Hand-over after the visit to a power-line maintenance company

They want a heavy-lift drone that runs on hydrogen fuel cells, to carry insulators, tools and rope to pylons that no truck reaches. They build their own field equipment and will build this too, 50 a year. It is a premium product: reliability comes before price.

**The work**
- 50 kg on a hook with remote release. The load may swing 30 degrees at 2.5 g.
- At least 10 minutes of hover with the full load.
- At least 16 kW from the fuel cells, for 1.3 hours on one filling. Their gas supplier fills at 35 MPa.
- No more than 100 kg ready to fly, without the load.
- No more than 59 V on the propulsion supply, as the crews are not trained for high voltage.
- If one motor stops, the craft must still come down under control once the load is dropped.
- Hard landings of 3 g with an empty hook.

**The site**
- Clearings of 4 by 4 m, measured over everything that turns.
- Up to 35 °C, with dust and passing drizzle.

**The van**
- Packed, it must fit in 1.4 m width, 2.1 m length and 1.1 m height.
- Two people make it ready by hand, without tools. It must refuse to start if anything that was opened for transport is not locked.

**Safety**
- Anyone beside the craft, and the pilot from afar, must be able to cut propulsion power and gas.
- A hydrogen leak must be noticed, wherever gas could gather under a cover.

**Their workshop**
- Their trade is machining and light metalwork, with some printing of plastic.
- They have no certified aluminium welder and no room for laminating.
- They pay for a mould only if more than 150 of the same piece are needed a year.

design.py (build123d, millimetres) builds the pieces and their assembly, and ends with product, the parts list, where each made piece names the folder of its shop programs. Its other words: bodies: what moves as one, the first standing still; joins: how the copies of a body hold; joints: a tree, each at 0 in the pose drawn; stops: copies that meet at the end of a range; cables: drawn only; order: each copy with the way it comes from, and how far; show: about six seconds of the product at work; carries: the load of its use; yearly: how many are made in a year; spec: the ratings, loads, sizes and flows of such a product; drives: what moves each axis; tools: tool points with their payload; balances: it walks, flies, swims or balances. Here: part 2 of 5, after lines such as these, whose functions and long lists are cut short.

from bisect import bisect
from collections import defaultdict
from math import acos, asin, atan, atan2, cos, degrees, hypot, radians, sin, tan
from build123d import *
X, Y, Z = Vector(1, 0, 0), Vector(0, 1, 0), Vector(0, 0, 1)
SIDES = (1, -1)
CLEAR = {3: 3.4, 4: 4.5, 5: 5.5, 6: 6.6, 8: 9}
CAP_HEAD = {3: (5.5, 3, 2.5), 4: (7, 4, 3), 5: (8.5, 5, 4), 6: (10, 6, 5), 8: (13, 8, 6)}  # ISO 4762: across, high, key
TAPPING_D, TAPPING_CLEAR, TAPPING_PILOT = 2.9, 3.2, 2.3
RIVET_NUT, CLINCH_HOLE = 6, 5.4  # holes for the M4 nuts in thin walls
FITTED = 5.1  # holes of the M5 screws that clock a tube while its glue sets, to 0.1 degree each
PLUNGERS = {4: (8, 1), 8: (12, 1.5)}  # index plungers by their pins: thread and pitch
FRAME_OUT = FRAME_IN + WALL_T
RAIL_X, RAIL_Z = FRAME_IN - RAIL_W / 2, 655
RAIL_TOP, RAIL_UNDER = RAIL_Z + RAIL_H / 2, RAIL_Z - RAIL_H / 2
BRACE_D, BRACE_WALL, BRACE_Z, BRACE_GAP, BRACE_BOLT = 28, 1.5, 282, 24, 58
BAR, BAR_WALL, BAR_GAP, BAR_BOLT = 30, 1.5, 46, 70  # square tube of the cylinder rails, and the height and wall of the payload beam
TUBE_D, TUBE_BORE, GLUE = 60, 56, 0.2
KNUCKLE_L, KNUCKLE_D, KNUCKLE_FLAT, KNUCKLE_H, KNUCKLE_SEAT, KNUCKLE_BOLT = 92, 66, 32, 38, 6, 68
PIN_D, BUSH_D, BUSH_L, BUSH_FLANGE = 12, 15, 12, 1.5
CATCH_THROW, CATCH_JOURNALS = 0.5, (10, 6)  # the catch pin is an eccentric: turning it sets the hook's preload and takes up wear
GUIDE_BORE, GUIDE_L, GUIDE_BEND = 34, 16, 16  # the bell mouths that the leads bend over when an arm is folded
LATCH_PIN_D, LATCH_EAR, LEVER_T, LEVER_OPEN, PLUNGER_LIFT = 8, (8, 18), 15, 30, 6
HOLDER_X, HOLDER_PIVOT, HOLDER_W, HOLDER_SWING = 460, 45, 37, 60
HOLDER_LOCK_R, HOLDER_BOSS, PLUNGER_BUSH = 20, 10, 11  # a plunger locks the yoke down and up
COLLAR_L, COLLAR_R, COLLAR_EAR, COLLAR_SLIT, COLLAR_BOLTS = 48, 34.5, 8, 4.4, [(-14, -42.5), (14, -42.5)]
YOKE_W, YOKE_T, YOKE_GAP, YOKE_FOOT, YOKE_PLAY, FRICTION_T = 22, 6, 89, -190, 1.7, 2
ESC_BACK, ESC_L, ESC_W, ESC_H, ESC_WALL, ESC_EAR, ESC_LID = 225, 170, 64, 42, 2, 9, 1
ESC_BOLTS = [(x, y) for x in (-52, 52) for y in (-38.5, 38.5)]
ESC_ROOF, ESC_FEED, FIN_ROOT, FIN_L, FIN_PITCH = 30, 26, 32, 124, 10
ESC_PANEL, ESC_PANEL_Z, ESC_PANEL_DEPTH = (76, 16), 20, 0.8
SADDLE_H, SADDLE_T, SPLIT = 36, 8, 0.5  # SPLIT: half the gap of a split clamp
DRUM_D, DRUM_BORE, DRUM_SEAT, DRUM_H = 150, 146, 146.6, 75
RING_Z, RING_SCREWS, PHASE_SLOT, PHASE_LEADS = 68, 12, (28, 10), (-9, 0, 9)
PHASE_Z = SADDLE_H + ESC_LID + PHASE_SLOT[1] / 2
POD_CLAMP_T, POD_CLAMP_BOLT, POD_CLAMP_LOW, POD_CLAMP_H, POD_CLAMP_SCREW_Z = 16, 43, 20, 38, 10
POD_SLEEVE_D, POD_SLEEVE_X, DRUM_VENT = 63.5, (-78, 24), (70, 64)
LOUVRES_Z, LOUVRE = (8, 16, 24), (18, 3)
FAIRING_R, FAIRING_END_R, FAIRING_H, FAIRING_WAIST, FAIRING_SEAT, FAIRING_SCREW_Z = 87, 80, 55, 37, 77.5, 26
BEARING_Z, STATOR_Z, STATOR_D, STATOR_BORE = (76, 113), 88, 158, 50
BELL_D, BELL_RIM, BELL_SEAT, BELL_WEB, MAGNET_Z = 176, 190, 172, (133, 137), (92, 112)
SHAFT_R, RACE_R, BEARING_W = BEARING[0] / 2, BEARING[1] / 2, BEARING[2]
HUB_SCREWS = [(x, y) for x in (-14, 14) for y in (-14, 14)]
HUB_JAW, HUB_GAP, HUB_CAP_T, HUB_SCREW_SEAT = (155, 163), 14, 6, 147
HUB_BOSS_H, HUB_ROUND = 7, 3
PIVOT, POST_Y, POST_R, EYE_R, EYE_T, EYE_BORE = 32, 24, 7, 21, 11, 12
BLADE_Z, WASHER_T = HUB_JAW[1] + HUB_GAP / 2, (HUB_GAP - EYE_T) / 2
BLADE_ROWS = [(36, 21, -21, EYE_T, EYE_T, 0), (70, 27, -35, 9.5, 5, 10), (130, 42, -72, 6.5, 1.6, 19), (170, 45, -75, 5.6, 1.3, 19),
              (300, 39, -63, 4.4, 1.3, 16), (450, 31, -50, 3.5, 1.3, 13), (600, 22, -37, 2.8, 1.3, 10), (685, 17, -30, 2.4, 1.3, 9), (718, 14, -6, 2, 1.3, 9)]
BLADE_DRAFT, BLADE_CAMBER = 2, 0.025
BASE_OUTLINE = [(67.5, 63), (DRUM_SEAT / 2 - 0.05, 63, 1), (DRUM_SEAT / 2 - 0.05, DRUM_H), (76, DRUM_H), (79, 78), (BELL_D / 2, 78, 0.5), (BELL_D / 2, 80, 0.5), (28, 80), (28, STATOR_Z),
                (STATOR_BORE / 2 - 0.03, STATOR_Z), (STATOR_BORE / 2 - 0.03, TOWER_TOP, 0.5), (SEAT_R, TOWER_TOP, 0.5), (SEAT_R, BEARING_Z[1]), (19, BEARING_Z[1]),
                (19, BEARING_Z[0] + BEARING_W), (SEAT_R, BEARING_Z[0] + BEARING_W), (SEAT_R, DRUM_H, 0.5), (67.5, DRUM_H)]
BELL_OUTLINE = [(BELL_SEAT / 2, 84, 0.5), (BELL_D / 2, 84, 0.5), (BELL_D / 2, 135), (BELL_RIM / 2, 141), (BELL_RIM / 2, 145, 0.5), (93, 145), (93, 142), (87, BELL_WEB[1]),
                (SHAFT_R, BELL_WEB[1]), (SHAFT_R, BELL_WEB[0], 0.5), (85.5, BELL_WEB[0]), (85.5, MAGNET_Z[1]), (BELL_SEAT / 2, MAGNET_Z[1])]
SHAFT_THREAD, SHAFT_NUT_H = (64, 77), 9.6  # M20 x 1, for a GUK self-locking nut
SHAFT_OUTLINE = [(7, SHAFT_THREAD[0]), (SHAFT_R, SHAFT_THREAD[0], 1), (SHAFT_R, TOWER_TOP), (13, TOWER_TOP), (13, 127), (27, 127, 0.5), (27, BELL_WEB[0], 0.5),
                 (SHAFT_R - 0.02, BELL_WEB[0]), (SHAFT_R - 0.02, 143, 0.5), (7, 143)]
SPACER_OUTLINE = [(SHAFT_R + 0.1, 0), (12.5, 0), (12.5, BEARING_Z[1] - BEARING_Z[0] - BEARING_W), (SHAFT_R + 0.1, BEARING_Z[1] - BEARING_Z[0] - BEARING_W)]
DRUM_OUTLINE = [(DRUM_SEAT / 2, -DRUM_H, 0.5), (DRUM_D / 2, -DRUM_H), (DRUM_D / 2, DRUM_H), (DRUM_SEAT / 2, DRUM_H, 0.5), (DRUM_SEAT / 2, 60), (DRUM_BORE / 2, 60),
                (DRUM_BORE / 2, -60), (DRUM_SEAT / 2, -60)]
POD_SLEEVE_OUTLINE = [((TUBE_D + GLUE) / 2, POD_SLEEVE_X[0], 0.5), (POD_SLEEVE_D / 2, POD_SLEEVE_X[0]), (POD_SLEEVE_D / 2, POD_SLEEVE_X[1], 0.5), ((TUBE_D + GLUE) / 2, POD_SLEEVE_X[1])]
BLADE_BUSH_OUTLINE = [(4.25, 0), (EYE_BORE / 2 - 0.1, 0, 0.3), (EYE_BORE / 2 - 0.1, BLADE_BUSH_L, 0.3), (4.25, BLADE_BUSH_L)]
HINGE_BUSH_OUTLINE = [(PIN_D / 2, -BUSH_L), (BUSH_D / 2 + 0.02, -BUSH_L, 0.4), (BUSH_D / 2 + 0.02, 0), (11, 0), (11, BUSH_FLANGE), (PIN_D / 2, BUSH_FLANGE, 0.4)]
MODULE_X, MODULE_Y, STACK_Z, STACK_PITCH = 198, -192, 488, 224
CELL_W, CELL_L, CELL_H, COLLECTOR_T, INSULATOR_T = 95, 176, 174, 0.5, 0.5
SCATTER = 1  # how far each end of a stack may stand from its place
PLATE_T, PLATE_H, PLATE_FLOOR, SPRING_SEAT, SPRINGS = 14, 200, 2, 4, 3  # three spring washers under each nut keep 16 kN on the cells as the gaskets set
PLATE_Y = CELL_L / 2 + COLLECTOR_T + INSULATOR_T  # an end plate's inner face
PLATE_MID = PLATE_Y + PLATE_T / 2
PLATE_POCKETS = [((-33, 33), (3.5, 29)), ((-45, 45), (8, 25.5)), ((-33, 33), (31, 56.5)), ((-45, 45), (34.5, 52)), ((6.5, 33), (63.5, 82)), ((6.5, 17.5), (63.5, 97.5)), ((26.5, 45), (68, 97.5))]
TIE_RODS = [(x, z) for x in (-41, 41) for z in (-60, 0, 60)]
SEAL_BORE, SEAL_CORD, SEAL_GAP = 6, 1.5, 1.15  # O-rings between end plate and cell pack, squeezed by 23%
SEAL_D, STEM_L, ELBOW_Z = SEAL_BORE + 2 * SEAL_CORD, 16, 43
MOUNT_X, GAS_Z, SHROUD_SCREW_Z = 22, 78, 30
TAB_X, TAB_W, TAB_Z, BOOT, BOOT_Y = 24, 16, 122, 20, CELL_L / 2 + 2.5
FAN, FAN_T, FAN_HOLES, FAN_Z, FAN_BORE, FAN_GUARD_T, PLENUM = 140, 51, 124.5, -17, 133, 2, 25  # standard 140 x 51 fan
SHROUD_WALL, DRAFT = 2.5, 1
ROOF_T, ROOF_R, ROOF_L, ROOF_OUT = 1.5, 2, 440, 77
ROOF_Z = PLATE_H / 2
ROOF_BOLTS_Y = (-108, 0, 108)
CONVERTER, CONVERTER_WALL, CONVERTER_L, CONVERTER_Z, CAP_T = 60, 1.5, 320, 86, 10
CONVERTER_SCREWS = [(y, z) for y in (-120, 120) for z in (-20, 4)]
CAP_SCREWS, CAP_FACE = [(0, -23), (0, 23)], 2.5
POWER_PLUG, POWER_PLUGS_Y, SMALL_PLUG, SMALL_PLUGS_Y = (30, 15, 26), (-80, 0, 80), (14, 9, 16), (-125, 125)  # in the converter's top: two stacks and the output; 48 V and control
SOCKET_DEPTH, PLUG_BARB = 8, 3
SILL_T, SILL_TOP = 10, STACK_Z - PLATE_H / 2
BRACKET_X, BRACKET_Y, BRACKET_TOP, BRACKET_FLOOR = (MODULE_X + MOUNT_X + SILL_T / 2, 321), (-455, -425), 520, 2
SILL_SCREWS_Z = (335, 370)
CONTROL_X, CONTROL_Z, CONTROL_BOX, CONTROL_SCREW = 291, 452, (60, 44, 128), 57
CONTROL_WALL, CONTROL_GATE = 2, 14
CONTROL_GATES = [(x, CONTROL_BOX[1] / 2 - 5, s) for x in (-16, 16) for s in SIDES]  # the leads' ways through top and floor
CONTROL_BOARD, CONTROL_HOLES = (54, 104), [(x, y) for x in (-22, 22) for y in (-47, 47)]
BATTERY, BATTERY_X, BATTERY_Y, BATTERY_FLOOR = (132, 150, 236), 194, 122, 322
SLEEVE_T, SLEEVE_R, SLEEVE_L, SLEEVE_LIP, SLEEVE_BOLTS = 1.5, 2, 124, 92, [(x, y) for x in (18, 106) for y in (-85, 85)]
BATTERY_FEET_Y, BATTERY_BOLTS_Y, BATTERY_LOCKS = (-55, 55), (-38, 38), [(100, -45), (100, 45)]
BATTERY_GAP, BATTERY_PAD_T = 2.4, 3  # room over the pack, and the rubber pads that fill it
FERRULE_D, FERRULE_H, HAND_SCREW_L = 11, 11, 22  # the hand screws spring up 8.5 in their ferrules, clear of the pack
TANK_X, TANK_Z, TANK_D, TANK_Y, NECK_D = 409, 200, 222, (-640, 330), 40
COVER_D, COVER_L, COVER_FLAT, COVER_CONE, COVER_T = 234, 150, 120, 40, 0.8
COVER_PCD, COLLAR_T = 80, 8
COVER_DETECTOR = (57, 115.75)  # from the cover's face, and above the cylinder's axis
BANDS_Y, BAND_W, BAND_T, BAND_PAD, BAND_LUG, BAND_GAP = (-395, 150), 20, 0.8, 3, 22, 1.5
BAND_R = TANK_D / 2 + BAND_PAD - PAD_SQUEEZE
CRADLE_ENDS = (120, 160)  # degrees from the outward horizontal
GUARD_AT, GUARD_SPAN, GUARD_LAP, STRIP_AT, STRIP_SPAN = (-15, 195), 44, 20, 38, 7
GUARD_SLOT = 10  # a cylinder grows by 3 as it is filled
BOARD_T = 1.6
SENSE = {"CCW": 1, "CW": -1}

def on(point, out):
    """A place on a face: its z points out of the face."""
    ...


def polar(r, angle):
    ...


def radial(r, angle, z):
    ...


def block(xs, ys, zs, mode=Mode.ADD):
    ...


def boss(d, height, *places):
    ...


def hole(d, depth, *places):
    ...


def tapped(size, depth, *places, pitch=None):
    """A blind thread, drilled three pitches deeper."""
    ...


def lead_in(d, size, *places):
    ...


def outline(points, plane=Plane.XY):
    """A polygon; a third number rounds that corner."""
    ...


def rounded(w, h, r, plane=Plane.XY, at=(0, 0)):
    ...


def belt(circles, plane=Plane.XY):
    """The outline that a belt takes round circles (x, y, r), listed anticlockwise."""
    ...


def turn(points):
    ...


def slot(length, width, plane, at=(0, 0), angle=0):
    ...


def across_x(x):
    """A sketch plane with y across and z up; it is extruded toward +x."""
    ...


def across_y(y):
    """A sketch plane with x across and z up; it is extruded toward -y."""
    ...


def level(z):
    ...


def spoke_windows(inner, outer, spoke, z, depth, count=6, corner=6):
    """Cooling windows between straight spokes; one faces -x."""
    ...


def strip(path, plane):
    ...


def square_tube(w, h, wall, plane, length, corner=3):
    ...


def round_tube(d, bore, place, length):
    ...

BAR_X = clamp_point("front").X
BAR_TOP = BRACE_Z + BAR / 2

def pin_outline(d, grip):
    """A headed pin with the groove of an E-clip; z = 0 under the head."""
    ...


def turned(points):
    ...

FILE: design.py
HINGE_PIN_OUTLINE, LATCH_PIN_OUTLINE = pin_outline(PIN_D, 2 * KNUCKLE_H), pin_outline(LATCH_PIN_D, 2 * LATCH_EAR[1])


def make_hinge_pin():
    return turned(HINGE_PIN_OUTLINE)


def make_latch_pin():
    return turned(LATCH_PIN_OUTLINE)


# z = 0 on the upper ear; the nut draws the eccentric's shoulder onto the lower one
CATCH_CAM, CATCH_HEAD, CATCH_TIP = (-LATCH_EAR[1] - LATCH_EAR[0], LATCH_EAR[0] - LATCH_EAR[1]), (0.2, 6), -2 * LATCH_EAR[1] - 9
CATCH_PIN_OUTLINE = [(0, CATCH_HEAD[1]), (0, CATCH_TIP), (CATCH_JOURNALS[1] / 2 - 0.01, CATCH_TIP, 0.6), (CATCH_JOURNALS[1] / 2 - 0.01, CATCH_CAM[0]), (CATCH_JOURNALS[0] / 2 - 0.02, CATCH_CAM[0]),
                     (CATCH_JOURNALS[0] / 2 - 0.02, CATCH_HEAD[0]), (7.5, CATCH_HEAD[0]), (7.5, CATCH_HEAD[1], 0.5)]


def make_catch_pin():
    with BuildPart() as part:
        turn(CATCH_PIN_OUTLINE)
        hole(CATCH_JOURNALS[0], CATCH_CAM[1] - CATCH_CAM[0], Pos(0, 0, CATCH_CAM[1]))
        boss(LATCH_PIN_D - 0.04, CATCH_CAM[1] - CATCH_CAM[0], Pos(0, -CATCH_THROW, CATCH_CAM[0]))
        for s in SIDES:  # flats for a 13 mm spanner
            block((-8, 8), (s * 6.5, s * 8), (1.5, CATCH_HEAD[1]), Mode.SUBTRACT)
    return part.part


def make_lead_guide():
    r, bore = TUBE_BORE / 2 - 1.15, GUIDE_BORE / 2
    with BuildPart() as part:
        revolve(outline([(r, 0.3), (r, GUIDE_L), (bore, GUIDE_L, 0.8), (bore, 4.9, GUIDE_BEND), (r - 0.8, 0.3)], Plane.XZ), Axis.Z)
    return part.part


def make_knuckle_collar():
    """It covers the glue line; z = 0 at the socket's mouth."""
    return turned([(KNUCKLE_D / 2 + 0.2, -14), (36, -14, 1), (36, 3, 2), (TUBE_D / 2 + 0.3, 3), (TUBE_D / 2 + 0.3, 0), (KNUCKLE_D / 2 + 0.2, 0)])


def make_hinge_bush():
    return turned(HINGE_BUSH_OUTLINE)


def make_plunger_body(pin):
    r, thread_r = pin / 2 + 0.05, PLUNGERS[pin][0] / 2
    return turned([(r, -9.5), (thread_r, -9.5), (thread_r, 0), (thread_r + 2, 0), (thread_r + 2, 22), (r, 22), (r, 10 + PLUNGER_LIFT), (r + 1.05, 10 + PLUNGER_LIFT), (r + 1.05, 8), (r, 8)])


def make_plunger_pin(pin):
    r = pin / 2
    return turned([(0, -15.5), (r, -15.5, 0.8), (r, 8), (r + 1, 8), (r + 1, 10), (r, 10), (r, 22), (r + 3, 22), (r + 3, 28), (r + 7, 31), (r + 7, 36, 2), (0, 36)])


def make_lock_sensor():
    with BuildPart() as part:
        turn([(0, -9.5), (4, -9.5), (4, 0), (6.5, 0), (6.5, 4), (4, 4), (4, 18), (0, 18)])
    return part.part


def holder_lock(angle, y):
    """Where the yoke's plunger stands when the yoke is swung by angle."""
    x, z = polar(HOLDER_LOCK_R, angle - 90)
    return x, y, HOLDER_PIVOT + z


def make_holder_collar():
    """Slit below; the two flats of its head stop the yoke's bridge at the ends of its swing."""
    half, top, low = COLLAR_L / 2, HOLDER_PIVOT + YOKE_W / 2, -50
    swung = lambda x: tuple(Vector(x, YOKE_W / 2).rotate(Axis.Z, HOLDER_SWING) + Vector(0, HOLDER_PIVOT))[:2]
    with BuildPart() as part:
        with BuildSketch(across_x(0)) as section:
            add(belt([(0, 0, COLLAR_R), (HOLDER_W, 14, 0), (HOLDER_W, top, 0), (-HOLDER_W, top, 0), (-HOLDER_W, 14, 0)]))
            add(rounded(2 * COLLAR_EAR, 30, 2, at=(0, low + 15)))
            fillet([v for v in section.vertices() if abs(abs(v.X) - COLLAR_EAR) < 0.01 and v.Y > -COLLAR_R], 5.5)
        extrude(amount=half, both=True)
        extrude(outline([(-half, low), (half, low), (half, COLLAR_R + 1), (14, top, 3), (1, top), swung(-1), (*swung(-17.5), 5.5), (-half, swung(-17.5)[1])], across_y(0)), HOLDER_W,
                both=True, mode=Mode.INTERSECT)
        hole(TUBE_D, COLLAR_L, on((half, 0, 0), X))
        block((-half, half), (-COLLAR_SLIT / 2, COLLAR_SLIT / 2), (low, 0), Mode.SUBTRACT)
        hole(CLEAR[4], 2 * COLLAR_EAR, *[on((x, COLLAR_EAR, z), Y) for x, z in COLLAR_BOLTS])
        hole(CLEAR[5], 2 * HOLDER_W, on((0, HOLDER_W, HOLDER_PIVOT), Y))
        hole(4.5, 6, *[on(holder_lock(angle, HOLDER_W), Y) for angle in (0, HOLDER_SWING)])
    return part.part


def make_holder_yoke():
    cheek, bridge = HOLDER_W + YOKE_PLAY, HOLDER_PIVOT + YOKE_W / 2
    inner = [(YOKE_GAP, YOKE_FOOT, 2), (YOKE_GAP, -150, 20), (cheek, -10, 20), (cheek, bridge)]
    outer = [(cheek + YOKE_T, bridge + YOKE_T, 5), (cheek + YOKE_T, -9, 20), (YOKE_GAP + YOKE_T, -149, 20), (YOKE_GAP + YOKE_T, YOKE_FOOT, 2)]
    flipped = lambda points: [(-p[0], *p[1:]) for p in reversed(points)]
    with BuildPart() as part:
        extrude(outline(inner + flipped(inner) + flipped(outer) + outer, across_x(0)), YOKE_W / 2, both=True)
        shoe = [(YOKE_GAP, YOKE_FOOT, 2), (YOKE_GAP + YOKE_T + 1, YOKE_FOOT, 3), (YOKE_GAP + YOKE_T + 1, -146, 3), (YOKE_GAP - 14, -146, 2), (YOKE_GAP - 14, -151, 2), (YOKE_GAP, -151, 3)]
        for points in (shoe, flipped(shoe)):
            extrude(outline(points, across_x(0)), YOKE_W / 2 + 4, both=True)
        boss(PLUNGER_BUSH + 6, HOLDER_BOSS, on(holder_lock(0, cheek), Y))
        hole(PLUNGER_BUSH + 0.2, HOLDER_BOSS, on(holder_lock(0, cheek + HOLDER_BOSS), Y))
        hole(5.3, 2 * (cheek + YOKE_T), on((0, cheek + YOKE_T, HOLDER_PIVOT), Y))
    return part.part


def make_friction_washer():
    with BuildPart() as part:
        round_tube(20, CLEAR[5], Pos(), FRICTION_T)
    return part.part


def make_controller_saddle():
    half = ESC_BOLTS[1][1] + 5.5
    with BuildPart() as part:
        extrude(outline([(-half, SPLIT, 2), (half, SPLIT, 2), (half, SADDLE_H), (-half, SADDLE_H)], across_x(0)), SADDLE_T / 2, both=True)
        hole(TUBE_D, SADDLE_T, on((SADDLE_T / 2, 0, 0), X))
        hole(CLEAR[4], SADDLE_H, *[Pos(0, y, SADDLE_H) for _, y in ESC_BOLTS[:2]])
    return part.part


def controller_foot():
    with BuildSketch() as foot:
        RectangleRounded(ESC_L, ESC_W, 14)
        with Locations(*{(x, 0) for x, _ in ESC_BOLTS}):
            RectangleRounded(16, 2 * ESC_BOLTS[1][1] + 12, 5)
        fillet([v for v in foot.vertices() if abs(abs(v.Y) - ESC_W / 2) < 0.01 and abs(v.X) < ESC_L / 2 - 15], 5.5)
    return foot.sketch


def make_controller_lid():
    with BuildPart() as part:
        extrude(controller_foot(), ESC_LID)
        hole(CLEAR[4], ESC_LID, *[Pos(x, y, ESC_LID) for x, y in ESC_BOLTS])
        hole(ESC_FEED, ESC_LID, Pos(0, 0, ESC_LID))
    return part.part


def make_controller_case():
    with BuildPart() as part:
        extrude(controller_foot(), ESC_EAR)
        extrude(rounded(ESC_L, ESC_W, 14), FIN_ROOT)
        with Locations((0, 0, FIN_ROOT)):
            with GridLocations(1, FIN_PITCH, 1, 7):
                Box(FIN_L, 1.6, ESC_H - FIN_ROOT, align=(Align.CENTER, Align.CENTER, Align.MIN))
        extrude(rounded(ESC_L - 2 * ESC_WALL, ESC_W - 2 * ESC_WALL, 14 - ESC_WALL), ESC_ROOF, mode=Mode.SUBTRACT)
        for s in SIDES:
            extrude(rounded(*ESC_PANEL, 4, across_y(s * ESC_W / 2), (0, ESC_PANEL_Z)), s * ESC_PANEL_DEPTH, mode=Mode.SUBTRACT)
        block((ESC_L / 2 - 5, ESC_L / 2), (-PHASE_SLOT[0] / 2, PHASE_SLOT[0] / 2), (0, PHASE_SLOT[1]), Mode.SUBTRACT)
        hole(CLEAR[4], ESC_EAR, *[Pos(x, y, ESC_EAR) for x, y in ESC_BOLTS])
    return part.part


def make_controller_board():
    """Transistors against the case's roof, capacitors and terminals below"""
    with BuildPart() as part:
        block((-60, 60), (-24, 24), (ESC_ROOF - 4, ESC_ROOF))
        extrude(rounded(156, 54, 10, level(ESC_ROOF - 6)), 2)
        boss(16, 40, *[on((-70, y, ESC_ROOF - 13.5), X) for y in (-17, 0, 17)])
        block((-12, 12), (-13, 13), (ESC_ROOF - 14, ESC_ROOF - 6))
        block((58, 70), (-14, 14), (2, ESC_ROOF - 6))
    return part.part


# ---------------------------------------------------------------- pods and motors

RING_ANGLES = [(k + 0.5) * 360 / RING_SCREWS for k in range(RING_SCREWS)]


def make_pod_drum():
    r = DRUM_D / 2
    with BuildPart() as part:
        turn(DRUM_OUTLINE)
        hole(POD_SLEEVE_D + 0.1, r, radial(r, 180, 0))
        extrude(rounded(*DRUM_VENT, 16, across_x(0)), r, mode=Mode.SUBTRACT)
        for s in SIDES:
            extrude(rounded(*PHASE_SLOT, 4, across_x(-r), (0, s * PHASE_Z)), r, mode=Mode.SUBTRACT)
        hole(CLEAR[5], 6, *[radial(r, angle, s * RING_Z) for angle in RING_ANGLES for s in SIDES])
        hole(CLEAR[5], 6, *[radial(r, angle, s * POD_CLAMP_SCREW_Z) for angle in (90, 270) for s in SIDES])
        hole(RIVET_NUT, 6, *[radial(r, angle, s * FAIRING_SCREW_Z) for angle in (90, 270) for s in SIDES])
    return part.part


def make_pod_sleeve():
    """Bonded on the tube's end, it takes the clamp's squeeze (100 MPa round the hoop) and the drum's wall off the carbon"""
    with BuildPart() as part:
        turn(POD_SLEEVE_OUTLINE)
        hole(FITTED, POD_SLEEVE_D, radial(POD_SLEEVE_D / 2, 0, 0))
    return part.part


def make_pod_clamp():
    """Two of these, one turned over, grip the tube's sleeve inside the drum"""
    r, hump = DRUM_BORE / 2 - 0.1, 34
    with BuildPart() as part:
        extrude(outline([(-r, SPLIT), (r, SPLIT), (r, POD_CLAMP_LOW), (hump, POD_CLAMP_LOW, 5.5), (16, POD_CLAMP_H, 8), (-16, POD_CLAMP_H, 8), (-hump, POD_CLAMP_LOW, 5.5),
                         (-r, POD_CLAMP_LOW)], across_x(0)), POD_CLAMP_T / 2, both=True)
        Cylinder(r, 2 * POD_CLAMP_H, mode=Mode.INTERSECT)
        hole(POD_SLEEVE_D, POD_CLAMP_T, on((POD_CLAMP_T / 2, 0, 0), X))
        hole(CLEAR[6], POD_CLAMP_LOW, Pos(0, POD_CLAMP_BOLT, POD_CLAMP_LOW))
        hole(6, POD_CLAMP_LOW, Pos(0, -POD_CLAMP_BOLT, POD_CLAMP_LOW))
        hole(5, 8, Pos(0, 0, POD_CLAMP_H))
        tapped(5, 15, *[radial(r, angle, POD_CLAMP_SCREW_Z) for angle in (90, 270)])
    return part.part


FAIRING_PARTING = 0.3
FAIRING_SCREWS = [radial(FAIRING_SEAT, 90, s * FAIRING_SCREW_Z) for s in SIDES]


def fairing_body(wall=0.0):
    """Half the faceted outside, or with a wall the room inside it; its ends have draft, and a well goes down to each screw."""
    section = lambda r, z: outline([(*polar((r - wall) / cos(radians(22.5)), 45 * k), 45 - wall) for k in range(8)], level(z))
    end, fall = FAIRING_H - wall, 100 * tan(radians(DRAFT))
    with BuildPart() as part:
        loft([section(FAIRING_END_R, -FAIRING_H), section(FAIRING_R, -FAIRING_WAIST), section(FAIRING_R, FAIRING_WAIST), section(FAIRING_END_R, FAIRING_H)], ruled=True)
        extrude(outline([(FAIRING_PARTING, -end), (100, fall - end), (100, end - fall), (FAIRING_PARTING, end)], across_x(0)), 100, both=True, mode=Mode.INTERSECT)
        with Locations(*[place * Pos(0, 0, -2 * wall) for place in FAIRING_SCREWS]):
            Cone(4.2 + wall, 5 + wall, 24, align=(Align.CENTER, Align.CENTER, Align.MIN), mode=Mode.SUBTRACT)
    return part.part


def make_pod_fairing():
    def opening(x, z, reach, high, corner):
        extrude(outline([(0, z - high / 2 - 0.5), (reach, z - high / 2, corner), (reach, z + high / 2, corner), (0, z + high / 2 + 0.5)], across_x(x)), 30, mode=Mode.SUBTRACT)

    with BuildPart() as part:
        add(fairing_body())
        add(fairing_body(1.6), mode=Mode.SUBTRACT)
        hole(DRUM_D + 0.1, 2 * FAIRING_H, Pos(0, 0, FAIRING_H))
        hole(CLEAR[4], 5, *FAIRING_SCREWS)
        hole(TUBE_D + 1, 30, radial(100, 180, 0))
        for s in SIDES:
            opening(-100, s * PHASE_Z, PHASE_SLOT[0] / 2, PHASE_SLOT[1], 3)
            opening(70, s * FAIRING_H, 22, 22, 5)  # the notch in the outer rim
            for z in LOUVRES_Z:
                opening(70, s * z, *LOUVRE, 1)
    return part.part


def make_motor_base():
    with BuildPart() as part:
        turn(BASE_OUTLINE)
        spoke_windows(32, 66, 14, 70, 12)
        hole(5, 8, *[radial(DRUM_SEAT / 2, angle, RING_Z) for angle in RING_ANGLES])
    return part.part


def make_motor_bell():
    with BuildPart() as part:
        turn(BELL_OUTLINE)
        spoke_windows(33, 83, 12, BELL_WEB[0], BELL_WEB[1] - BELL_WEB[0])
        hole(CLEAR[6], BELL_WEB[1] - BELL_WEB[0], *[Pos(x, y, BELL_WEB[1]) for x, y in HUB_SCREWS])
    return part.part


def make_motor_shaft():
    with BuildPart() as part:
        turn(SHAFT_OUTLINE)
        hole(6, 6, *[Pos(x, y, BELL_WEB[0]) for x, y in HUB_SCREWS])
    return part.part


def make_bearing_spacer():
    return turned(SPACER_OUTLINE)


def make_stator():
    """36 wound teeth on a ring of iron and an aluminium spider"""
    low, high, slots, middle = MAGNET_Z[0] + 1, MAGNET_Z[1] - 1, 36, sum(MAGNET_Z) / 2
    with BuildPart() as part:
        turn([(STATOR_BORE / 2, STATOR_Z, 0.6), (28, STATOR_Z), (28, middle - 2), (61, middle - 2), (61, low), (66, low), (66, high), (61, high), (61, middle + 2), (28, middle + 2), (28, high),
              (STATOR_BORE / 2, high)])
        spoke_windows(30, 59, 8, middle - 2, 4, corner=4)
        with Locations((0, 0, middle)):
            with PolarLocations(71.5, slots):
                Box(12, 9, high - low + 6)
            with PolarLocations(STATOR_D / 2 - 1, slots):
                Box(1.6, 11, high - low)
    return part.part


def make_magnet_ring():
    """42 magnets in a steel yoke"""
    with BuildPart() as part:
        turn([(83, MAGNET_Z[0]), (BELL_SEAT / 2 - 0.05, MAGNET_Z[0]), (BELL_SEAT / 2 - 0.05, MAGNET_Z[1], 0.2), (83, MAGNET_Z[1])])
        with Locations((0, 0, sum(MAGNET_Z) / 2)):
            with PolarLocations(STATOR_D / 2 + 2.5, 42):
                Box(3.6, 10, MAGNET_Z[1] - MAGNET_Z[0] - 2)
    return part.part


def make_bearing_inner():
    return turned([(SHAFT_R, 0, 0.6), (13.5, 0), (13.5, BEARING_W), (SHAFT_R, BEARING_W, 0.6)])


def make_bearing_outer():
    return turned([(13.55, 0.3), (17.5, 0.3), (17.5, 0), (RACE_R, 0, 0.6), (RACE_R, BEARING_W, 0.6), (17.5, BEARING_W), (17.5, BEARING_W - 0.3), (13.55, BEARING_W - 0.3)])


def make_shaft_nut():
    with BuildPart() as part:
        turn([(SHAFT_R, 0), (13, 0, 1), (13, 3), (16, 3), (16, SHAFT_NUT_H - 2), (13, SHAFT_NUT_H), (SHAFT_R, SHAFT_NUT_H)])
        with PolarLocations(16, 4):
            Box(4, 4, 2 * SHAFT_NUT_H, mode=Mode.SUBTRACT)
    return part.part


def jaw_outline(z):
    return belt([(PIVOT, 0, EYE_R), (0, POST_Y, POST_R + 2), (-PIVOT, 0, EYE_R), (0, -POST_Y, POST_R + 2)], level(z))


def make_hub():
    foot, (under, jaw) = BELL_WEB[1], HUB_JAW
    with BuildPart() as part:
        extrude(rounded(42, 42, 7, level(foot)), under - foot)
        extrude(jaw_outline(under), jaw - under)
        boss(2 * POST_R, HUB_GAP, *[Pos(0, s * POST_Y, jaw) for s in SIDES])
        hole(2 * SHAFT_R, jaw - foot, Pos(0, 0, jaw))
        lead_in(2 * SHAFT_R, 0.5, on((0, 0, foot), -Z))
        hole(CLEAR[6], jaw - foot, *[Pos(x, y, jaw) for x, y in HUB_SCREWS])
        hole(11, jaw - HUB_SCREW_SEAT, *[Pos(x, y, jaw) for x, y in HUB_SCREWS])
        hole(8.4, jaw - under, *[Pos(s * PIVOT, 0, jaw) for s in SIDES])
        tapped(5, 12, *[Pos(0, s * POST_Y, jaw + HUB_GAP) for s in SIDES])
    return part.part


def make_hub_cap():
    with BuildPart() as part:
        extrude(jaw_outline(0), HUB_CAP_T)
        fillet(part.edges().group_by(Axis.Z)[-1], HUB_ROUND)
        boss(32, HUB_BOSS_H, Pos(0, 0, HUB_CAP_T))
        fillet(part.edges().group_by(Axis.Z)[-1], HUB_ROUND)
        hole(22, 10, Pos(0, 0, HUB_CAP_T + HUB_BOSS_H))
        hole(8.4, HUB_CAP_T, *[Pos(s * PIVOT, 0, HUB_CAP_T) for s in SIDES])
        hole(CLEAR[5], HUB_CAP_T, *[Pos(0, s * POST_Y, HUB_CAP_T) for s in SIDES])
    return part.part


def make_blade_bush():
    return turned(BLADE_BUSH_OUTLINE)


def make_blade_washer():
    with BuildPart() as part:
        round_tube(34, EYE_BORE + 0.2, Pos(), WASHER_T)
    return part.part


def blade_row(x):
    """The blade's sizes at x, on smooth curves through BLADE_ROWS."""
    rows = BLADE_ROWS
    k = min(bisect([row[0] for row in rows], x), len(rows) - 1) - 1
    rate = lambda i, j: (rows[i + 1][j] - rows[i][j]) / (rows[i + 1][0] - rows[i][0])

    def slope(i, j):
        if i in (0, len(rows) - 1):
            return rate(i - 1, j) if i else 0
        p, q = rate(i - 1, j), rate(i, j)
        return 2 * p * q / (p + q) if p * q > 0 else 0

    h = rows[k + 1][0] - rows[k][0]
    t = (x - rows[k][0]) / h
    return [(1 + 2 * t) * (1 - t) ** 2 * rows[k][j] + t * (1 - t) ** 2 * h * slope(k, j) + t * t * (3 - 2 * t) * rows[k + 1][j] + t * t * (t - 1) * h * slope(k + 1, j) for j in range(1, 6)]


BLADE_STATIONS = [BLADE_ROWS[0][0] + k * (BLADE_ROWS[-1][0] - BLADE_ROWS[0][0]) / 31 for k in range(32)]


def blade_skin(x, way, hand):
    """The upper (1) or lower (-1) edges of the section at x, from the leading to the trailing parting line."""
    lead, trail, thick, land, angle = blade_row(x)
    slope, draft = tan(radians(angle)), land / 2 * tan(radians(BLADE_DRAFT))
    camber = BLADE_CAMBER * (lead - trail) * (1 - land / thick)
    points = []
    for f in ((1 - cos(radians(22.5 * k))) / 2 for k in range(9)):
        y = lead - draft + f * (trail - lead + 2 * draft)
        points.append(Vector(x, SENSE[hand] * y, y * slope + 4 * camber * f * (1 - f) + way * (land + (thick - land) * 3.07 * f ** 0.65 * (1 - f)) / 2))
    ends = [Vector(x, SENSE[hand] * y, y * slope) for y in (lead, trail)]
    return [Edge.make_line(ends[0], points[0]), Edge.make_spline(points), Edge.make_line(points[-1], ends[1])]


def blade_eye():
    with BuildPart() as part:
        draft = EYE_T / 2 * tan(radians(BLADE_DRAFT))
        turn([(0, -EYE_T / 2), (EYE_R - draft, -EYE_T / 2), (EYE_R, 0), (EYE_R - draft, EYE_T / 2), (0, EYE_T / 2)])
        split(bisect_by=Plane.YZ, keep=Keep.BOTTOM)
        extrude(outline([(EYE_R, 0), (EYE_R - draft, EYE_T / 2), (draft - EYE_R, EYE_T / 2), (-EYE_R, 0), (draft - EYE_R, -EYE_T / 2), (EYE_R - draft, -EYE_T / 2)], across_x(0)), BLADE_ROWS[0][0])
    return part.part


def make_blade(hand):
    """A propeller maker's carbon-epoxy blade: full thrust puts 55 MPa on its root, a tenth of what the laminate bears."""
    with BuildPart() as part:
        add(blade_eye())
        add(Solid.make_loft([Wire(blade_skin(x, 1, hand) + blade_skin(x, -1, hand)) for x in BLADE_STATIONS]))
        hole(EYE_BORE, EYE_T, Pos(0, 0, EYE_T / 2))
    return part.part


# ---------------------------------------------------------------- fuel cell modules


def make_cell_pack():
    with BuildPart() as part:
        Box(CELL_W, CELL_L, CELL_H)
        with Locations(*[(0, y, 0) for y in range(-80, 81, 10)]):
            Box(CELL_W, 4.5, 2 * GAS_Z - 20, mode=Mode.SUBTRACT)
        hole(5, CELL_L, *[on((0, CELL_L / 2, s * GAS_Z), Y) for s in SIDES])
        hole(4, 2 * GAS_Z, Pos(0, 5, GAS_Z))  # the anodes' flow fields
        hole(5.2, CELL_L, *[on((x, CELL_L / 2, z), Y) for x, z in TIE_RODS])  # insulated seats on the tie rods
    return part.part


def make_collector():
    half, left, right = CELL_H / 2, TAB_X - TAB_W / 2, TAB_X + TAB_W / 2
    with BuildPart() as part:
        extrude(outline([(-CELL_W / 2, -half), (CELL_W / 2, -half), (CELL_W / 2, half), (right, half, 2), (right, TAB_Z + 8, 4), (left, TAB_Z + 8, 4), (left, half, 2),
                         (-CELL_W / 2, half)], across_y(0)), COLLECTOR_T)
        hole(9, COLLECTOR_T, *[on((x, 0, z), Y) for x, z in TIE_RODS])
        hole(SEAL_D + 0.2, COLLECTOR_T, *[on((0, 0, s * GAS_Z), Y) for s in SIDES])
        hole(CLEAR[5], COLLECTOR_T, on((TAB_X, 0, TAB_Z), Y))
    return part.part


def make_insulator():
    """Between a collector and its end plate"""
    with BuildPart() as part:
        extrude(rounded(CELL_W, PLATE_H, 3, across_y(0)), INSULATOR_T)
        hole(5.3, INSULATOR_T, *[on((x, 0, z), Y) for x, z in TIE_RODS])
        hole(SEAL_D + 0.2, INSULATOR_T, *[on((0, 0, s * GAS_Z), Y) for s in SIDES])
    return part.part


def make_end_plate():
    """Its inner face lies at y = 0 and its ribbed face toward -y; the cells bow it by 0.13"""
    with BuildPart() as part:
        extrude(rounded(CELL_W, PLATE_H, 3, across_y(0)), PLATE_T)
        with BuildSketch(across_y(-PLATE_FLOOR)):
            for (left, right), (low, high) in PLATE_POCKETS:
                with Locations(*{(a * (left + right) / 2, b * (low + high) / 2) for a in SIDES for b in SIDES}):
                    RectangleRounded(right - left, high - low, 5.2)
        extrude(amount=PLATE_T, mode=Mode.SUBTRACT)
        hole(5.3, PLATE_T, *[on((x, 0, z), Y) for x, z in TIE_RODS])
        hole(11.5, SPRING_SEAT, *[on((x, -PLATE_T, z), -Y) for x, z in TIE_RODS])
        hole(4, PLATE_T / 2, on((0, 0, GAS_Z), Y))
        hole(SEAL_D, SEAL_GAP - COLLECTOR_T - INSULATOR_T, *[on((0, 0, s * GAS_Z), Y) for s in SIDES])
        hole(8, STEM_L + 2, port := Pos(0, -PLATE_T / 2, PLATE_H / 2))  # M8 x 1 gas port
        hole(7, PLATE_H / 2 - GAS_Z + 5, port)
        tapped(5, 13, *[on((x, -PLATE_T / 2, s * PLATE_H / 2), s * Z) for x in (-MOUNT_X, MOUNT_X) for s in SIDES])
        tapped(4, 11, *[on((CELL_W / 2, -PLATE_T / 2, s * SHROUD_SCREW_Z), X) for s in SIDES])
    return part.part


def make_solenoid_valve():
    """Its elbow swivels, and stands clear of boot and sill as the valve is screwed in."""
    with BuildPart() as part:
        turn([(1.5, -STEM_L), (4, -STEM_L), (4, 0), (6.5, 0), (6.5, 9), (10, 9), (10, 36, 2), (5.5, 36), (5.5, ELBOW_Z + 6, 1), (0, ELBOW_Z + 6), (0, 14), (1.5, 14)])
        boss(10, 16, on((0, 0, ELBOW_Z), -X))
    return part.part


def make_o_ring():
    with BuildPart() as part:
        Torus((SEAL_BORE + SEAL_CORD) / 2, SEAL_CORD / 2)
    return part.part

def make_terminal_boot():
    """It lines the roof's slot and covers a collector's tab; its waist catches under the terminal screw."""
    high, waist = TAB_Z - ROOF_Z + 12, TAB_Z - ROOF_Z - CAP_HEAD[5][0] / 2
    with BuildPart() as part:
        extrude(rounded(BOOT, BOOT, 3), high)
        extrude(rounded(TAB_W + 1, 13, 1.5), waist, mode=Mode.SUBTRACT)
        extrude(rounded(TAB_W + 1, 17, 1.5, level(waist)), high - waist - 1.5, mode=Mode.SUBTRACT)
        hole(13, 2, Pos(0, 0, high))
    return part.part


FAN_X = CELL_W / 2 + PLENUM
FAN_SCREWS = [(y * FAN_HOLES / 2, FAN_Z + z * FAN_HOLES / 2) for y in SIDES for z in SIDES]


def shroud_body(wall=0.0):
    """Flange and funnel, or with a wall the room inside them."""
    base = across_x(CELL_W / 2)
    with BuildPart() as part:
        loft([rounded(CELL_L - 2 - 2.4 * wall, CELL_H + 2 - 2 * wall, 6.5 - wall, base), rounded(FAN - 2 - wall, CELL_H - 2 * wall, 6.5 - wall, base.offset(PLENUM - wall))])
        if not wall:
            extrude(rounded(2 * (PLATE_Y + PLATE_T), CELL_H + 6, 4, base), SHROUD_WALL)
    return part.part


def make_fan_shroud():
    with BuildPart() as part:
        add(shroud_body())
        add(shroud_body(SHROUD_WALL), mode=Mode.SUBTRACT)
        hole(FAN_BORE - 2, SHROUD_WALL, on((FAN_X, 0, FAN_Z), X))
        hole(CLEAR[4], SHROUD_WALL, *[on((FAN_X, y, z), X) for y, z in FAN_SCREWS])
        for y in SIDES:
            for z in SIDES:
                extrude(slot(CLEAR[4] + 2 * SCATTER, CLEAR[4], across_x(CELL_W / 2), (y * PLATE_MID, z * SHROUD_SCREW_Z)), SHROUD_WALL, mode=Mode.SUBTRACT)
    return part.part


def make_fan():
    """4.4 kW warms its 0.13 m3/s by 28 K; cells, funnel and guard take 600 of its 700 Pa."""
    with BuildPart() as part:
        extrude(rounded(FAN, FAN, 6), FAN_T)
        hole(FAN_BORE, FAN_T, Pos(0, 0, FAN_T))
        boss(60, FAN_T - 4, Pos(0, 0, 3))
        for k in range(7):
            with Locations(Rot(0, 0, k * 360 / 7) * Pos(46, 0, 22) * Rot(40, 0, 0)):
                Box(37, 38, 1.5)
        with Locations((0, 0, FAN_T - 2.5)):
            Box(FAN - 2, 4, 3)
            Box(4, FAN - 2, 3)
        hole(CLEAR[4], FAN_T, *[Pos(x, y - FAN_Z, FAN_T) for x, y in FAN_SCREWS])
    return part.part


def make_fan_guard():
    eyes = [Pos(x, y - FAN_Z) for x, y in FAN_SCREWS]
    with BuildPart() as part:
        for r in range(10, FAN // 2, 8):
            turn([(r, 0.5), (r + 1.5, 0.5), (r + 1.5, FAN_GUARD_T), (r, FAN_GUARD_T)])
        with Locations(*[Pos(0, 0, 0.9) * Rot(0, 0, 45 * s) for s in SIDES]):
            Box(hypot(FAN_HOLES, FAN_HOLES), 1.8, 1.8)
        boss(9, FAN_GUARD_T, *eyes)
        hole(CLEAR[4], FAN_GUARD_T, *[eye * Pos(0, 0, FAN_GUARD_T) for eye in eyes])
    return part.part


ROOF_IN = FRAME_OUT - MODULE_X
ROOF_RISE = RAIL_TOP - 3 - STACK_Z
# From the flange on the frame, across the stacks, and down behind the converter
ROOF_PATH = ((ROOF_IN, ROOF_RISE), -90, [ROOF_RISE - ROOF_Z - ROOF_R - ROOF_T, (90, ROOF_R), ROOF_OUT - ROOF_IN - 2 * (ROOF_R + ROOF_T), (-90, ROOF_R), ROOF_Z - ROOF_R - 58], ROOF_T)
STACKS_Y = (-STACK_PITCH / 2, STACK_PITCH / 2)


def make_module_roof():
    top = ROOF_Z + ROOF_T
    with BuildPart() as part:
        extrude(strip(ROOF_PATH, across_y(0)), ROOF_L / 2, both=True)
        for s in SIDES:
            block((ROOF_IN, ROOF_IN + 9), (s * (ROOF_BOLTS_Y[2] + 18), s * ROOF_L / 2), (ROOF_Z, ROOF_RISE), Mode.SUBTRACT)
            extrude(rounded(96, 34, 8, across_x(ROOF_IN), (s * 58, ROOF_Z + 30)), ROOF_T, mode=Mode.SUBTRACT)
        hole(CLEAR[5], ROOF_T, *[on((ROOF_IN + ROOF_T, y, RAIL_Z - STACK_Z), X) for y in ROOF_BOLTS_Y])
        hole(CLEAR[4], ROOF_T, *[on((ROOF_OUT, y, CONVERTER_Z + z), X) for y, z in CONVERTER_SCREWS])
        for y in STACKS_Y:
            hole(14 + 2 * SCATTER, ROOF_T, Pos(0, y - PLATE_MID, top))
            for s in SIDES:
                extrude(rounded(BOOT + 0.4, BOOT + 2 * SCATTER, 3, level(ROOF_Z), (TAB_X, y + s * BOOT_Y)), ROOF_T, mode=Mode.SUBTRACT)
                extrude(slot(CLEAR[5] + 2 * SCATTER, CLEAR[5], level(ROOF_Z), (-MOUNT_X, y + s * PLATE_MID), 90), ROOF_T, mode=Mode.SUBTRACT)
    return part.part


def converter_sockets(play, depth, notched=False):
    for size, places in ((POWER_PLUG, POWER_PLUGS_Y), (SMALL_PLUG, SMALL_PLUGS_Y)):
        for y in places:
            extrude(rounded(size[0] + play, size[1] + play, 3 + play / 2, level(CONVERTER / 2), (0, y)), -depth, mode=Mode.SUBTRACT)
            if notched:
                block((-3, 3), (y, y + size[1] / 2 + 1), (CONVERTER / 2 - depth, CONVERTER / 2 - depth + PLUG_BARB + 0.1), Mode.SUBTRACT)


def make_plug(size):
    """One side is a springy latch with a barb"""
    side = size[1] / 2
    with BuildPart() as part:
        extrude(rounded(*size[:2], 3), size[2])
        chamfer(part.edges().group_by(Axis.Z)[0], 0.5)
        block((-size[0], size[0]), (side - 2.2, side - 1.2), (0, 13), Mode.SUBTRACT)
        extrude(outline([(side - 0.2, 0.5), (side + 0.5, PLUG_BARB), (side - 0.2, PLUG_BARB)], across_x(0)), 2.5, both=True)
    return part.part


def make_converter_case():
    half = CONVERTER / 2
    with BuildPart() as part:
        square_tube(CONVERTER, CONVERTER, CONVERTER_WALL, across_y(CONVERTER_L / 2), CONVERTER_L, corner=8)
        for y in (-100, 0, 100):
            extrude(rounded(88, 28, 6, across_x(half - 0.6), (y, 0)), 1, mode=Mode.SUBTRACT)
        converter_sockets(2, CONVERTER_WALL)
        hole(CLEAR[4], CONVERTER_WALL, *[on((-half, y, z), -X) for y, z in CONVERTER_SCREWS])
    return part.part


def make_converter_cap():
    inside = CONVERTER - 2 * CONVERTER_WALL - 0.4
    with BuildPart() as part:
        extrude(rounded(CONVERTER, CONVERTER, 8), CAP_T)
        fillet(part.edges().group_by(Axis.Z)[-1], 5)
        extrude(rounded(inside, inside, 6.5), -3)
        hole(CLEAR[4], CAP_T + 3, *[Pos(x, y, CAP_T) for x, y in CAP_SCREWS])
        extrude(rounded(48, 37, 6, level(-3)), CAP_T + 3 - CAP_FACE, mode=Mode.SUBTRACT)
        for k in range(-2, 3):  # the converter's cooling air
            extrude(slot(42, 5, level(CAP_T), (0, 7.5 * k)), -CAP_FACE, mode=Mode.SUBTRACT)
    return part.part


def make_converter():
    """A fan in one end blows 0.012 m3/s along the fins, which its 240 W warm by 17 K"""
    inner, half = CONVERTER / 2 - CONVERTER_WALL, CONVERTER_L / 2 - 3
    with BuildPart() as part:
        extrude(rounded(2 * inner - 3, 2 * inner - 3, 7, across_y(half), (-1.5, 0)), 2 * half)
        with GridLocations(6, 1, 5, 1):
            Box(4.5, CONVERTER_L, 32, mode=Mode.SUBTRACT)
        hole(38, 28, *[on((0, s * half, 0), s * Y) for s in SIDES])
        converter_sockets(0.1, SOCKET_DEPTH + 3, notched=True)
        hole(4, 10, *[on((-inner, y, z), -X) for y, z in CONVERTER_SCREWS], *[on((x, s * half, z), s * Y) for x, z in CAP_SCREWS for s in SIDES])
    return part.part


SILL_BOLTS_Y = [MODULE_Y + y + s * PLATE_MID for y in STACKS_Y for s in SIDES]
SILL_H = 24


def make_module_sill():
    front, rear, under = BRACKET_Y[0], SILL_BOLTS_Y[-1] + 12, SILL_TOP - SILL_H
    with BuildPart() as part:
        extrude(outline([(front, 322, 6), (BRACKET_Y[1], 322, 6), (BRACKET_Y[1] + 4, under, 6), (rear, under, 4), (rear, SILL_TOP, 4), (front, SILL_TOP, 4)], across_x(0)), SILL_T / 2, both=True)
        for y in STACKS_Y:
            for dy in (-42, 42):
                extrude(rounded(72, 10, 4.5, across_x(0), (MODULE_Y + y + dy, SILL_TOP - SILL_H / 2)), SILL_T, both=True, mode=Mode.SUBTRACT)
        hole(5 + 2 * SCATTER, SILL_H, *[Pos(0, y, SILL_TOP) for y in SILL_BOLTS_Y])
        hole(CLEAR[5], SILL_T, *[on((SILL_T / 2, sum(BRACKET_Y) / 2, z), X) for z in SILL_SCREWS_Z])
    return part.part


def make_module_bracket(side):
    (inner, outer), (front, back), floor = BRACKET_X, BRACKET_Y, BRACKET_FLOOR
    pockets = [[(inner + 4, 431), (inner + 51, 431), (inner + 24, BRACKET_TOP - 4), (inner + 4, BRACKET_TOP - 4)],
               [(inner + 54, 431), (outer - 5, 431), (outer - 4, BRACKET_TOP - 4), (inner + 27, BRACKET_TOP - 4)],
               [(inner + 4, 380), (outer - 8, 380), (outer - 5, 428), (inner + 4, 428)],
               [(inner + 22, BAR_TOP + 24), (outer - 14, BAR_TOP + 24), (outer - 10, 374)], [(inner + 18, BAR_TOP + 25), (outer - 11, 377), (inner + 18, 377)]]
    with BuildPart() as part:
        extrude(outline([(inner, BAR_TOP, 14), (outer - 10, BAR_TOP, 10), (outer, 440, 100), (outer, BRACKET_TOP, 12), (inner, BRACKET_TOP, 12)], across_y(back)), back - front)
        for corners in pockets:
            extrude(outline([(*p, 8) for p in corners], across_y(back - floor)), back - front, mode=Mode.SUBTRACT)
        hole(24, floor, on((CONTROL_X + 4, back, BRACKET_TOP - 42), Y))  # the control leads
        hole(TAPPING_CLEAR, floor, *[on((CONTROL_X, back, CONTROL_Z + s * CONTROL_SCREW), Y) for s in SIDES])
        tapped(8, 18, on((BAR_X, (front + back) / 2, BAR_TOP), -Z))
        tapped(5, 12, on((inner, (front + back) / 2, SILL_SCREWS_Z[0]), -X), on((inner, (front + back) / 2, SILL_SCREWS_Z[1]), -X))
        if side < 0:
            mirror(about=Plane.YZ, mode=Mode.REPLACE)
    return part.part


CONTROL_SEAT = CONTROL_BOX[1] - 10


def make_control_box():
    """Open toward the bracket at y = 0."""
    w, deep, h = CONTROL_BOX
    with BuildPart() as part:
        extrude(rounded(w, h, 6, across_y(deep)), deep)
        extrude(rounded(w - 2 * CONTROL_WALL, h - 2 * CONTROL_WALL, 4, across_y(deep - CONTROL_WALL)), deep - CONTROL_WALL, mode=Mode.SUBTRACT)
        for s in SIDES:
            block((-4, 4), (0, deep - 1), (s * (CONTROL_SCREW - 4), s * (h / 2 - 1)))
            for z in (-30, 30):
                extrude(rounded(34, 46, 4, across_x(s * (w / 2 - 0.8)), (deep / 2, z)), s, mode=Mode.SUBTRACT)
        boss(7, deep - 1 - CONTROL_SEAT, *[on((x, CONTROL_SEAT, z), Y) for x, z in CONTROL_HOLES])
        hole(TAPPING_PILOT, 8.5, *[on((x, CONTROL_SEAT, z), -Y) for x, z in CONTROL_HOLES])
        hole(TAPPING_PILOT, 12, *[on((0, 0, s * CONTROL_SCREW), -Y) for s in SIDES])
        hole(CONTROL_GATE, 2 * CONTROL_WALL, *[on((x, y, s * h / 2), s * Z) for x, y, s in CONTROL_GATES])
    return part.part


def bare_board(size, holes):
    with BuildPart() as part:
        extrude(rounded(*size, 2), BOARD_T)
        hole(3.2, BOARD_T, *[Pos(x, y, BOARD_T) for x, y in holes])
    return part.part


def make_stack_board():
    return bare_board(CONTROL_BOARD, CONTROL_HOLES)


# The origin of these lies in the middle of the battery's lower inner edge; it slides in from outside.
SLEEVE_HALF, SLEEVE_TOP, SLEEVE_BACK, SLEEVE_BEND = BATTERY[1] / 2 + 1 + SLEEVE_T, BATTERY[2] + BATTERY_GAP, FRAME_OUT - BATTERY_X, SLEEVE_R + SLEEVE_T
SLEEVE_SIDE, HANGER_RISE = SLEEVE_TOP + SLEEVE_T - 2 * SLEEVE_BEND, RAIL_TOP - 3 - BATTERY_FLOOR
SLEEVE_PATH = ((-SLEEVE_LIP, SLEEVE_TOP - SLEEVE_T), 0, [SLEEVE_LIP - SLEEVE_HALF - SLEEVE_R, (-90, SLEEVE_R), SLEEVE_SIDE, (90, SLEEVE_R), 34], SLEEVE_T)
BATTERY_HANGER_PATH = ((SLEEVE_BACK, HANGER_RISE), -90, [HANGER_RISE - SLEEVE_TOP - SLEEVE_BEND, (90, SLEEVE_R), SLEEVE_L - SLEEVE_BACK - SLEEVE_BEND], SLEEVE_T)
BATTERY_SOCKET = (78, 30, 44)  # x, and its size


def make_battery_holder():
    """Lip, louvred side and ledge; two of these, one turned round, carry a battery."""
    with BuildPart() as part:
        extrude(strip(SLEEVE_PATH, across_x(0)), SLEEVE_L)
        with BuildSketch(across_y(0)):
            with Locations(Pos(SLEEVE_L / 2, 100) * Rot(0, 0, 45)):
                with GridLocations(1, 20, 1, 8):
                    Rectangle(300, 10)
            with Locations((SLEEVE_L / 2, 100)):
                Rectangle(84, 160, mode=Mode.INTERSECT)
        extrude(amount=SLEEVE_HALF, both=True, mode=Mode.SUBTRACT)
        hole(CLEAR[4], SLEEVE_T, *[Pos(x, y, SLEEVE_TOP) for x, y in SLEEVE_BOLTS if y < 0])
        hole(7.1, SLEEVE_T, *[Pos(x, BATTERY_FEET_Y[0], 0) for x in (BAR_X - BATTERY_X, SLEEVE_L - BAR_X + BATTERY_X)])
    return part.part


def make_battery_hanger():
    top, (x, long, wide) = SLEEVE_TOP + SLEEVE_T, BATTERY_SOCKET
    with BuildPart() as part:
        extrude(strip(BATTERY_HANGER_PATH, across_y(0)), SLEEVE_LIP, both=True)
        for s in SIDES:
            extrude(outline([(SLEEVE_BACK, s * 50), (SLEEVE_BACK + 8, s * 50), (0, s * SLEEVE_LIP), (SLEEVE_BACK, s * SLEEVE_LIP)]), HANGER_RISE, mode=Mode.SUBTRACT)
        extrude(rounded(200, wide + 2, 5, at=(x - long / 2 + 100, 0)), top, mode=Mode.SUBTRACT)  # its end stops the battery's socket
        hole(CLEAR[5], SLEEVE_T, *[on((SLEEVE_BACK + SLEEVE_T, y, RAIL_Z - BATTERY_FLOOR), X) for y in BATTERY_BOLTS_Y])
        hole(CLEAR[4], SLEEVE_T, *[Pos(x, y, top) for x, y in SLEEVE_BOLTS])
        hole(FERRULE_D, SLEEVE_T, *[Pos(x, y, top) for x, y in BATTERY_LOCKS])
    return part.part


def make_battery():
    deep, wide, high = BATTERY
    with BuildPart() as part:
        extrude(rounded(wide, high, 6, across_x(0), (0, high / 2)), deep)
        chamfer(part.edges().group_by(Axis.X)[-1] + part.edges().group_by(Axis.X)[0], 4)
        for at, size, depth in (((0, 185), (84, 56), 3), ((0, 115), (84, 60), 8), ((0, 40), (110, 44), 3)):  # gauge, grip, latch
            extrude(rounded(*size, 6, across_x(deep - depth), at), depth, mode=Mode.SUBTRACT)
        extrude(rounded(36, 16, 3, across_x(deep - 3), (0, 178)), 2)
        extrude(rounded(*BATTERY_SOCKET[1:], 5, level(high), (BATTERY_SOCKET[0], 0)), 14)
        hole(6, 12, *[Pos(x, y, high) for x, y in BATTERY_LOCKS])
    return part.part


def make_screw_ferrule():
    """Pressed into the hanger; a ring on the hand screw's shank catches under its lip"""
    r = FERRULE_D / 2
    return turned([(r, -SLEEVE_T), (r, 0), (r + 2.5, 0), (r + 2.5, 2), (r, 2), (r, FERRULE_H), (3.3, FERRULE_H), (3.3, FERRULE_H - 1.5), (r - 1, FERRULE_H - 1.5), (r - 1, -SLEEVE_T)])


def make_hand_screw():
    return turned([(0, -HAND_SCREW_L), (3, -HAND_SCREW_L, 0.6), (3, 0), (9, 0), (9, 12, 1), (0, 12)])


def make_battery_pad():
    with BuildPart() as part:
        round_tube(24, CLEAR[6], Pos(), BATTERY_PAD_T)
    return part.part


# ---------------------------------------------------------------- cylinders and gas

TANK_L = TANK_Y[1] - TANK_Y[0]
NECK_L, DOME_L = 22, 75


def make_cylinder():
    """Along z; neck thread M18 x 1.5."""
    r, neck = TANK_D / 2, NECK_D / 2
    with BuildPart() as part:
        with BuildSketch(Plane.XZ):
            with Locations((0, NECK_L + DOME_L), (0, TANK_L - NECK_L - DOME_L)):
                Ellipse(r, DOME_L)
            with Locations((0, TANK_L / 2)):
                Rectangle(2 * r, TANK_L - 2 * (NECK_L + DOME_L))
                Rectangle(2 * neck, TANK_L)
            with Locations((0, NECK_L + DOME_L), (0, TANK_L - NECK_L - DOME_L)):
                Ellipse(r - 7, DOME_L - 8, mode=Mode.SUBTRACT)
            with Locations((0, TANK_L / 2)):
                Rectangle(2 * r - 14, TANK_L - 2 * (NECK_L + DOME_L), mode=Mode.SUBTRACT)
            split(bisect_by=Plane.YZ)
        revolve(axis=Axis.Z)
        hole(18, 40, on((0, 0, 0), -Z))
    return part.part


def make_cylinder_valve():
    """Stem down z, outlet toward +y."""
    with BuildPart() as part:
        extrude(rounded(66, 26, 4), 26)
        boss(18, 20, on((0, 0, 0), -Z))
        boss(15, 70, on((0, 0, 0), -Z))  # the shut-off solenoid, inside the cylinder
        boss(11, 24, on((0, 13, 14), Y))
        boss(8, 3, on((-20, 13, 14), Y))  # its socket, and the pressure sensor's
        boss(10, 8, on((33, 0, 14), X))
        boss(17, 14, on((40, 0, 14), X))
        extrude(rounded(52, 14, 3, level(25)), 1, mode=Mode.SUBTRACT)
    return part.part


COVER_ANGLES = (30, 150, 270)
STUD_ANGLES = (*GUARD_AT, STRIP_AT, 180 - STRIP_AT)  # the hole that is left over vents the cover
# Flat, cone and skirt; the metal lies inside
COVER_SLOPE = degrees(atan2(COVER_CONE, (COVER_D - COVER_FLAT) / 2))
COVER_BEND = 6
COVER_LEADS = [(COVER_BEND + COVER_T) * tan(radians(a) / 2) for a in (COVER_SLOPE, 90 - COVER_SLOPE)]
COVER_PATH = ((NECK_D / 2 + 0.5, 0), 0, [(COVER_FLAT - NECK_D - 1) / 2 - COVER_LEADS[0], (COVER_SLOPE, COVER_BEND), COVER_CONE / sin(radians(COVER_SLOPE)) - sum(COVER_LEADS),
                                        (90 - COVER_SLOPE, COVER_BEND), COVER_L - COVER_CONE - COVER_LEADS[1]], COVER_T)


def make_cylinder_cover():
    with BuildPart() as part:
        revolve(strip(COVER_PATH, Plane.XZ), Axis.Z)
        hole(CLEAR[4], COVER_T, *[Pos(*polar(COVER_PCD / 2, angle), COVER_T) for angle in COVER_ANGLES])
        hole(4, 3, *[radial(COVER_D / 2, angle, COVER_L - GUARD_LAP / 2) for angle in STUD_ANGLES])
        hole(4, 3, radial(COVER_D / 2, 90, COVER_DETECTOR[0]))  # the detector's lead, sealed by its glue
    return part.part


def make_neck_collar():
    with BuildPart() as part:
        extrude(belt([(*polar(COVER_PCD / 2, angle + turn_by), 7) if not turn_by else (*polar(16, angle + turn_by), 14) for angle in COVER_ANGLES for turn_by in (0, 60)]), COLLAR_T)
        hole(NECK_D + 0.3, COLLAR_T, Pos(0, 0, COLLAR_T))
        hole(4, COLLAR_T, *[Pos(*polar(COVER_PCD / 2, angle), COLLAR_T) for angle in COVER_ANGLES])
        hole(4, 12, radial(30, 90, COLLAR_T / 2))
    return part.part


GUARD_L = TANK_L - 2 * (COVER_L - GUARD_LAP)
GUARD_STUDS = [s * (GUARD_L - GUARD_LAP) / 2 for s in SIDES]


def guard_path(span):
    return polar(COVER_D / 2 + COVER_T, -span / 2), 90 - span / 2, [(span, COVER_D / 2)], COVER_T


def make_cylinder_guard(span):
    """It hangs on a flush stud in each cover, and slides on one of them."""
    with BuildPart() as part:
        extrude(strip(guard_path(span), Plane.XY), GUARD_L / 2, both=True)
        for z in (-172, 172) if span == GUARD_SPAN else ():
            extrude(rounded(64, 310, 6, across_x(COVER_D / 2 - 12), (0, z)), 15, mode=Mode.SUBTRACT)
        hole(CLEAR[4], 3, radial(COVER_D / 2 + COVER_T, 0, GUARD_STUDS[0]))
        extrude(slot(GUARD_SLOT, CLEAR[4], across_x(COVER_D / 2 - 2), (0, GUARD_STUDS[1]), 90), 3, mode=Mode.SUBTRACT)
    return part.part


def lug_place(end, gap=0.0):
    """Where a band's screw enters one end (0 or 1) of the cradle."""
    angle = CRADLE_ENDS[end]
    out = Vector(polar(1, angle + (90 if end else -90)))
    return on(Vector(polar(BAND_R + BAND_LUG - 9, angle)) + out * gap, out)


def make_cradle():
    """In the plane across the cylinder, x outward and y up."""
    face, under, reach = BAR_X + BAR / 2 - TANK_X, BRACE_Z - BAR / 2 - TANK_Z, BAND_R + BAND_LUG
    with BuildPart() as part:
        extrude(outline([(0, 0), (*polar(reach, CRADLE_ENDS[0]), 3), (face, under + BAR, 4), (face, under, 2.5), (face - 26, under, 4), (*polar(reach, CRADLE_ENDS[1]), 3)]), BAND_W / 2, both=True)
        Cylinder(BAND_R, BAND_W, mode=Mode.SUBTRACT)
        tapped(8, 17, on((face, under + BAR / 2, 0), -X))
        tapped(5, 13, lug_place(0), lug_place(1))
    return part.part
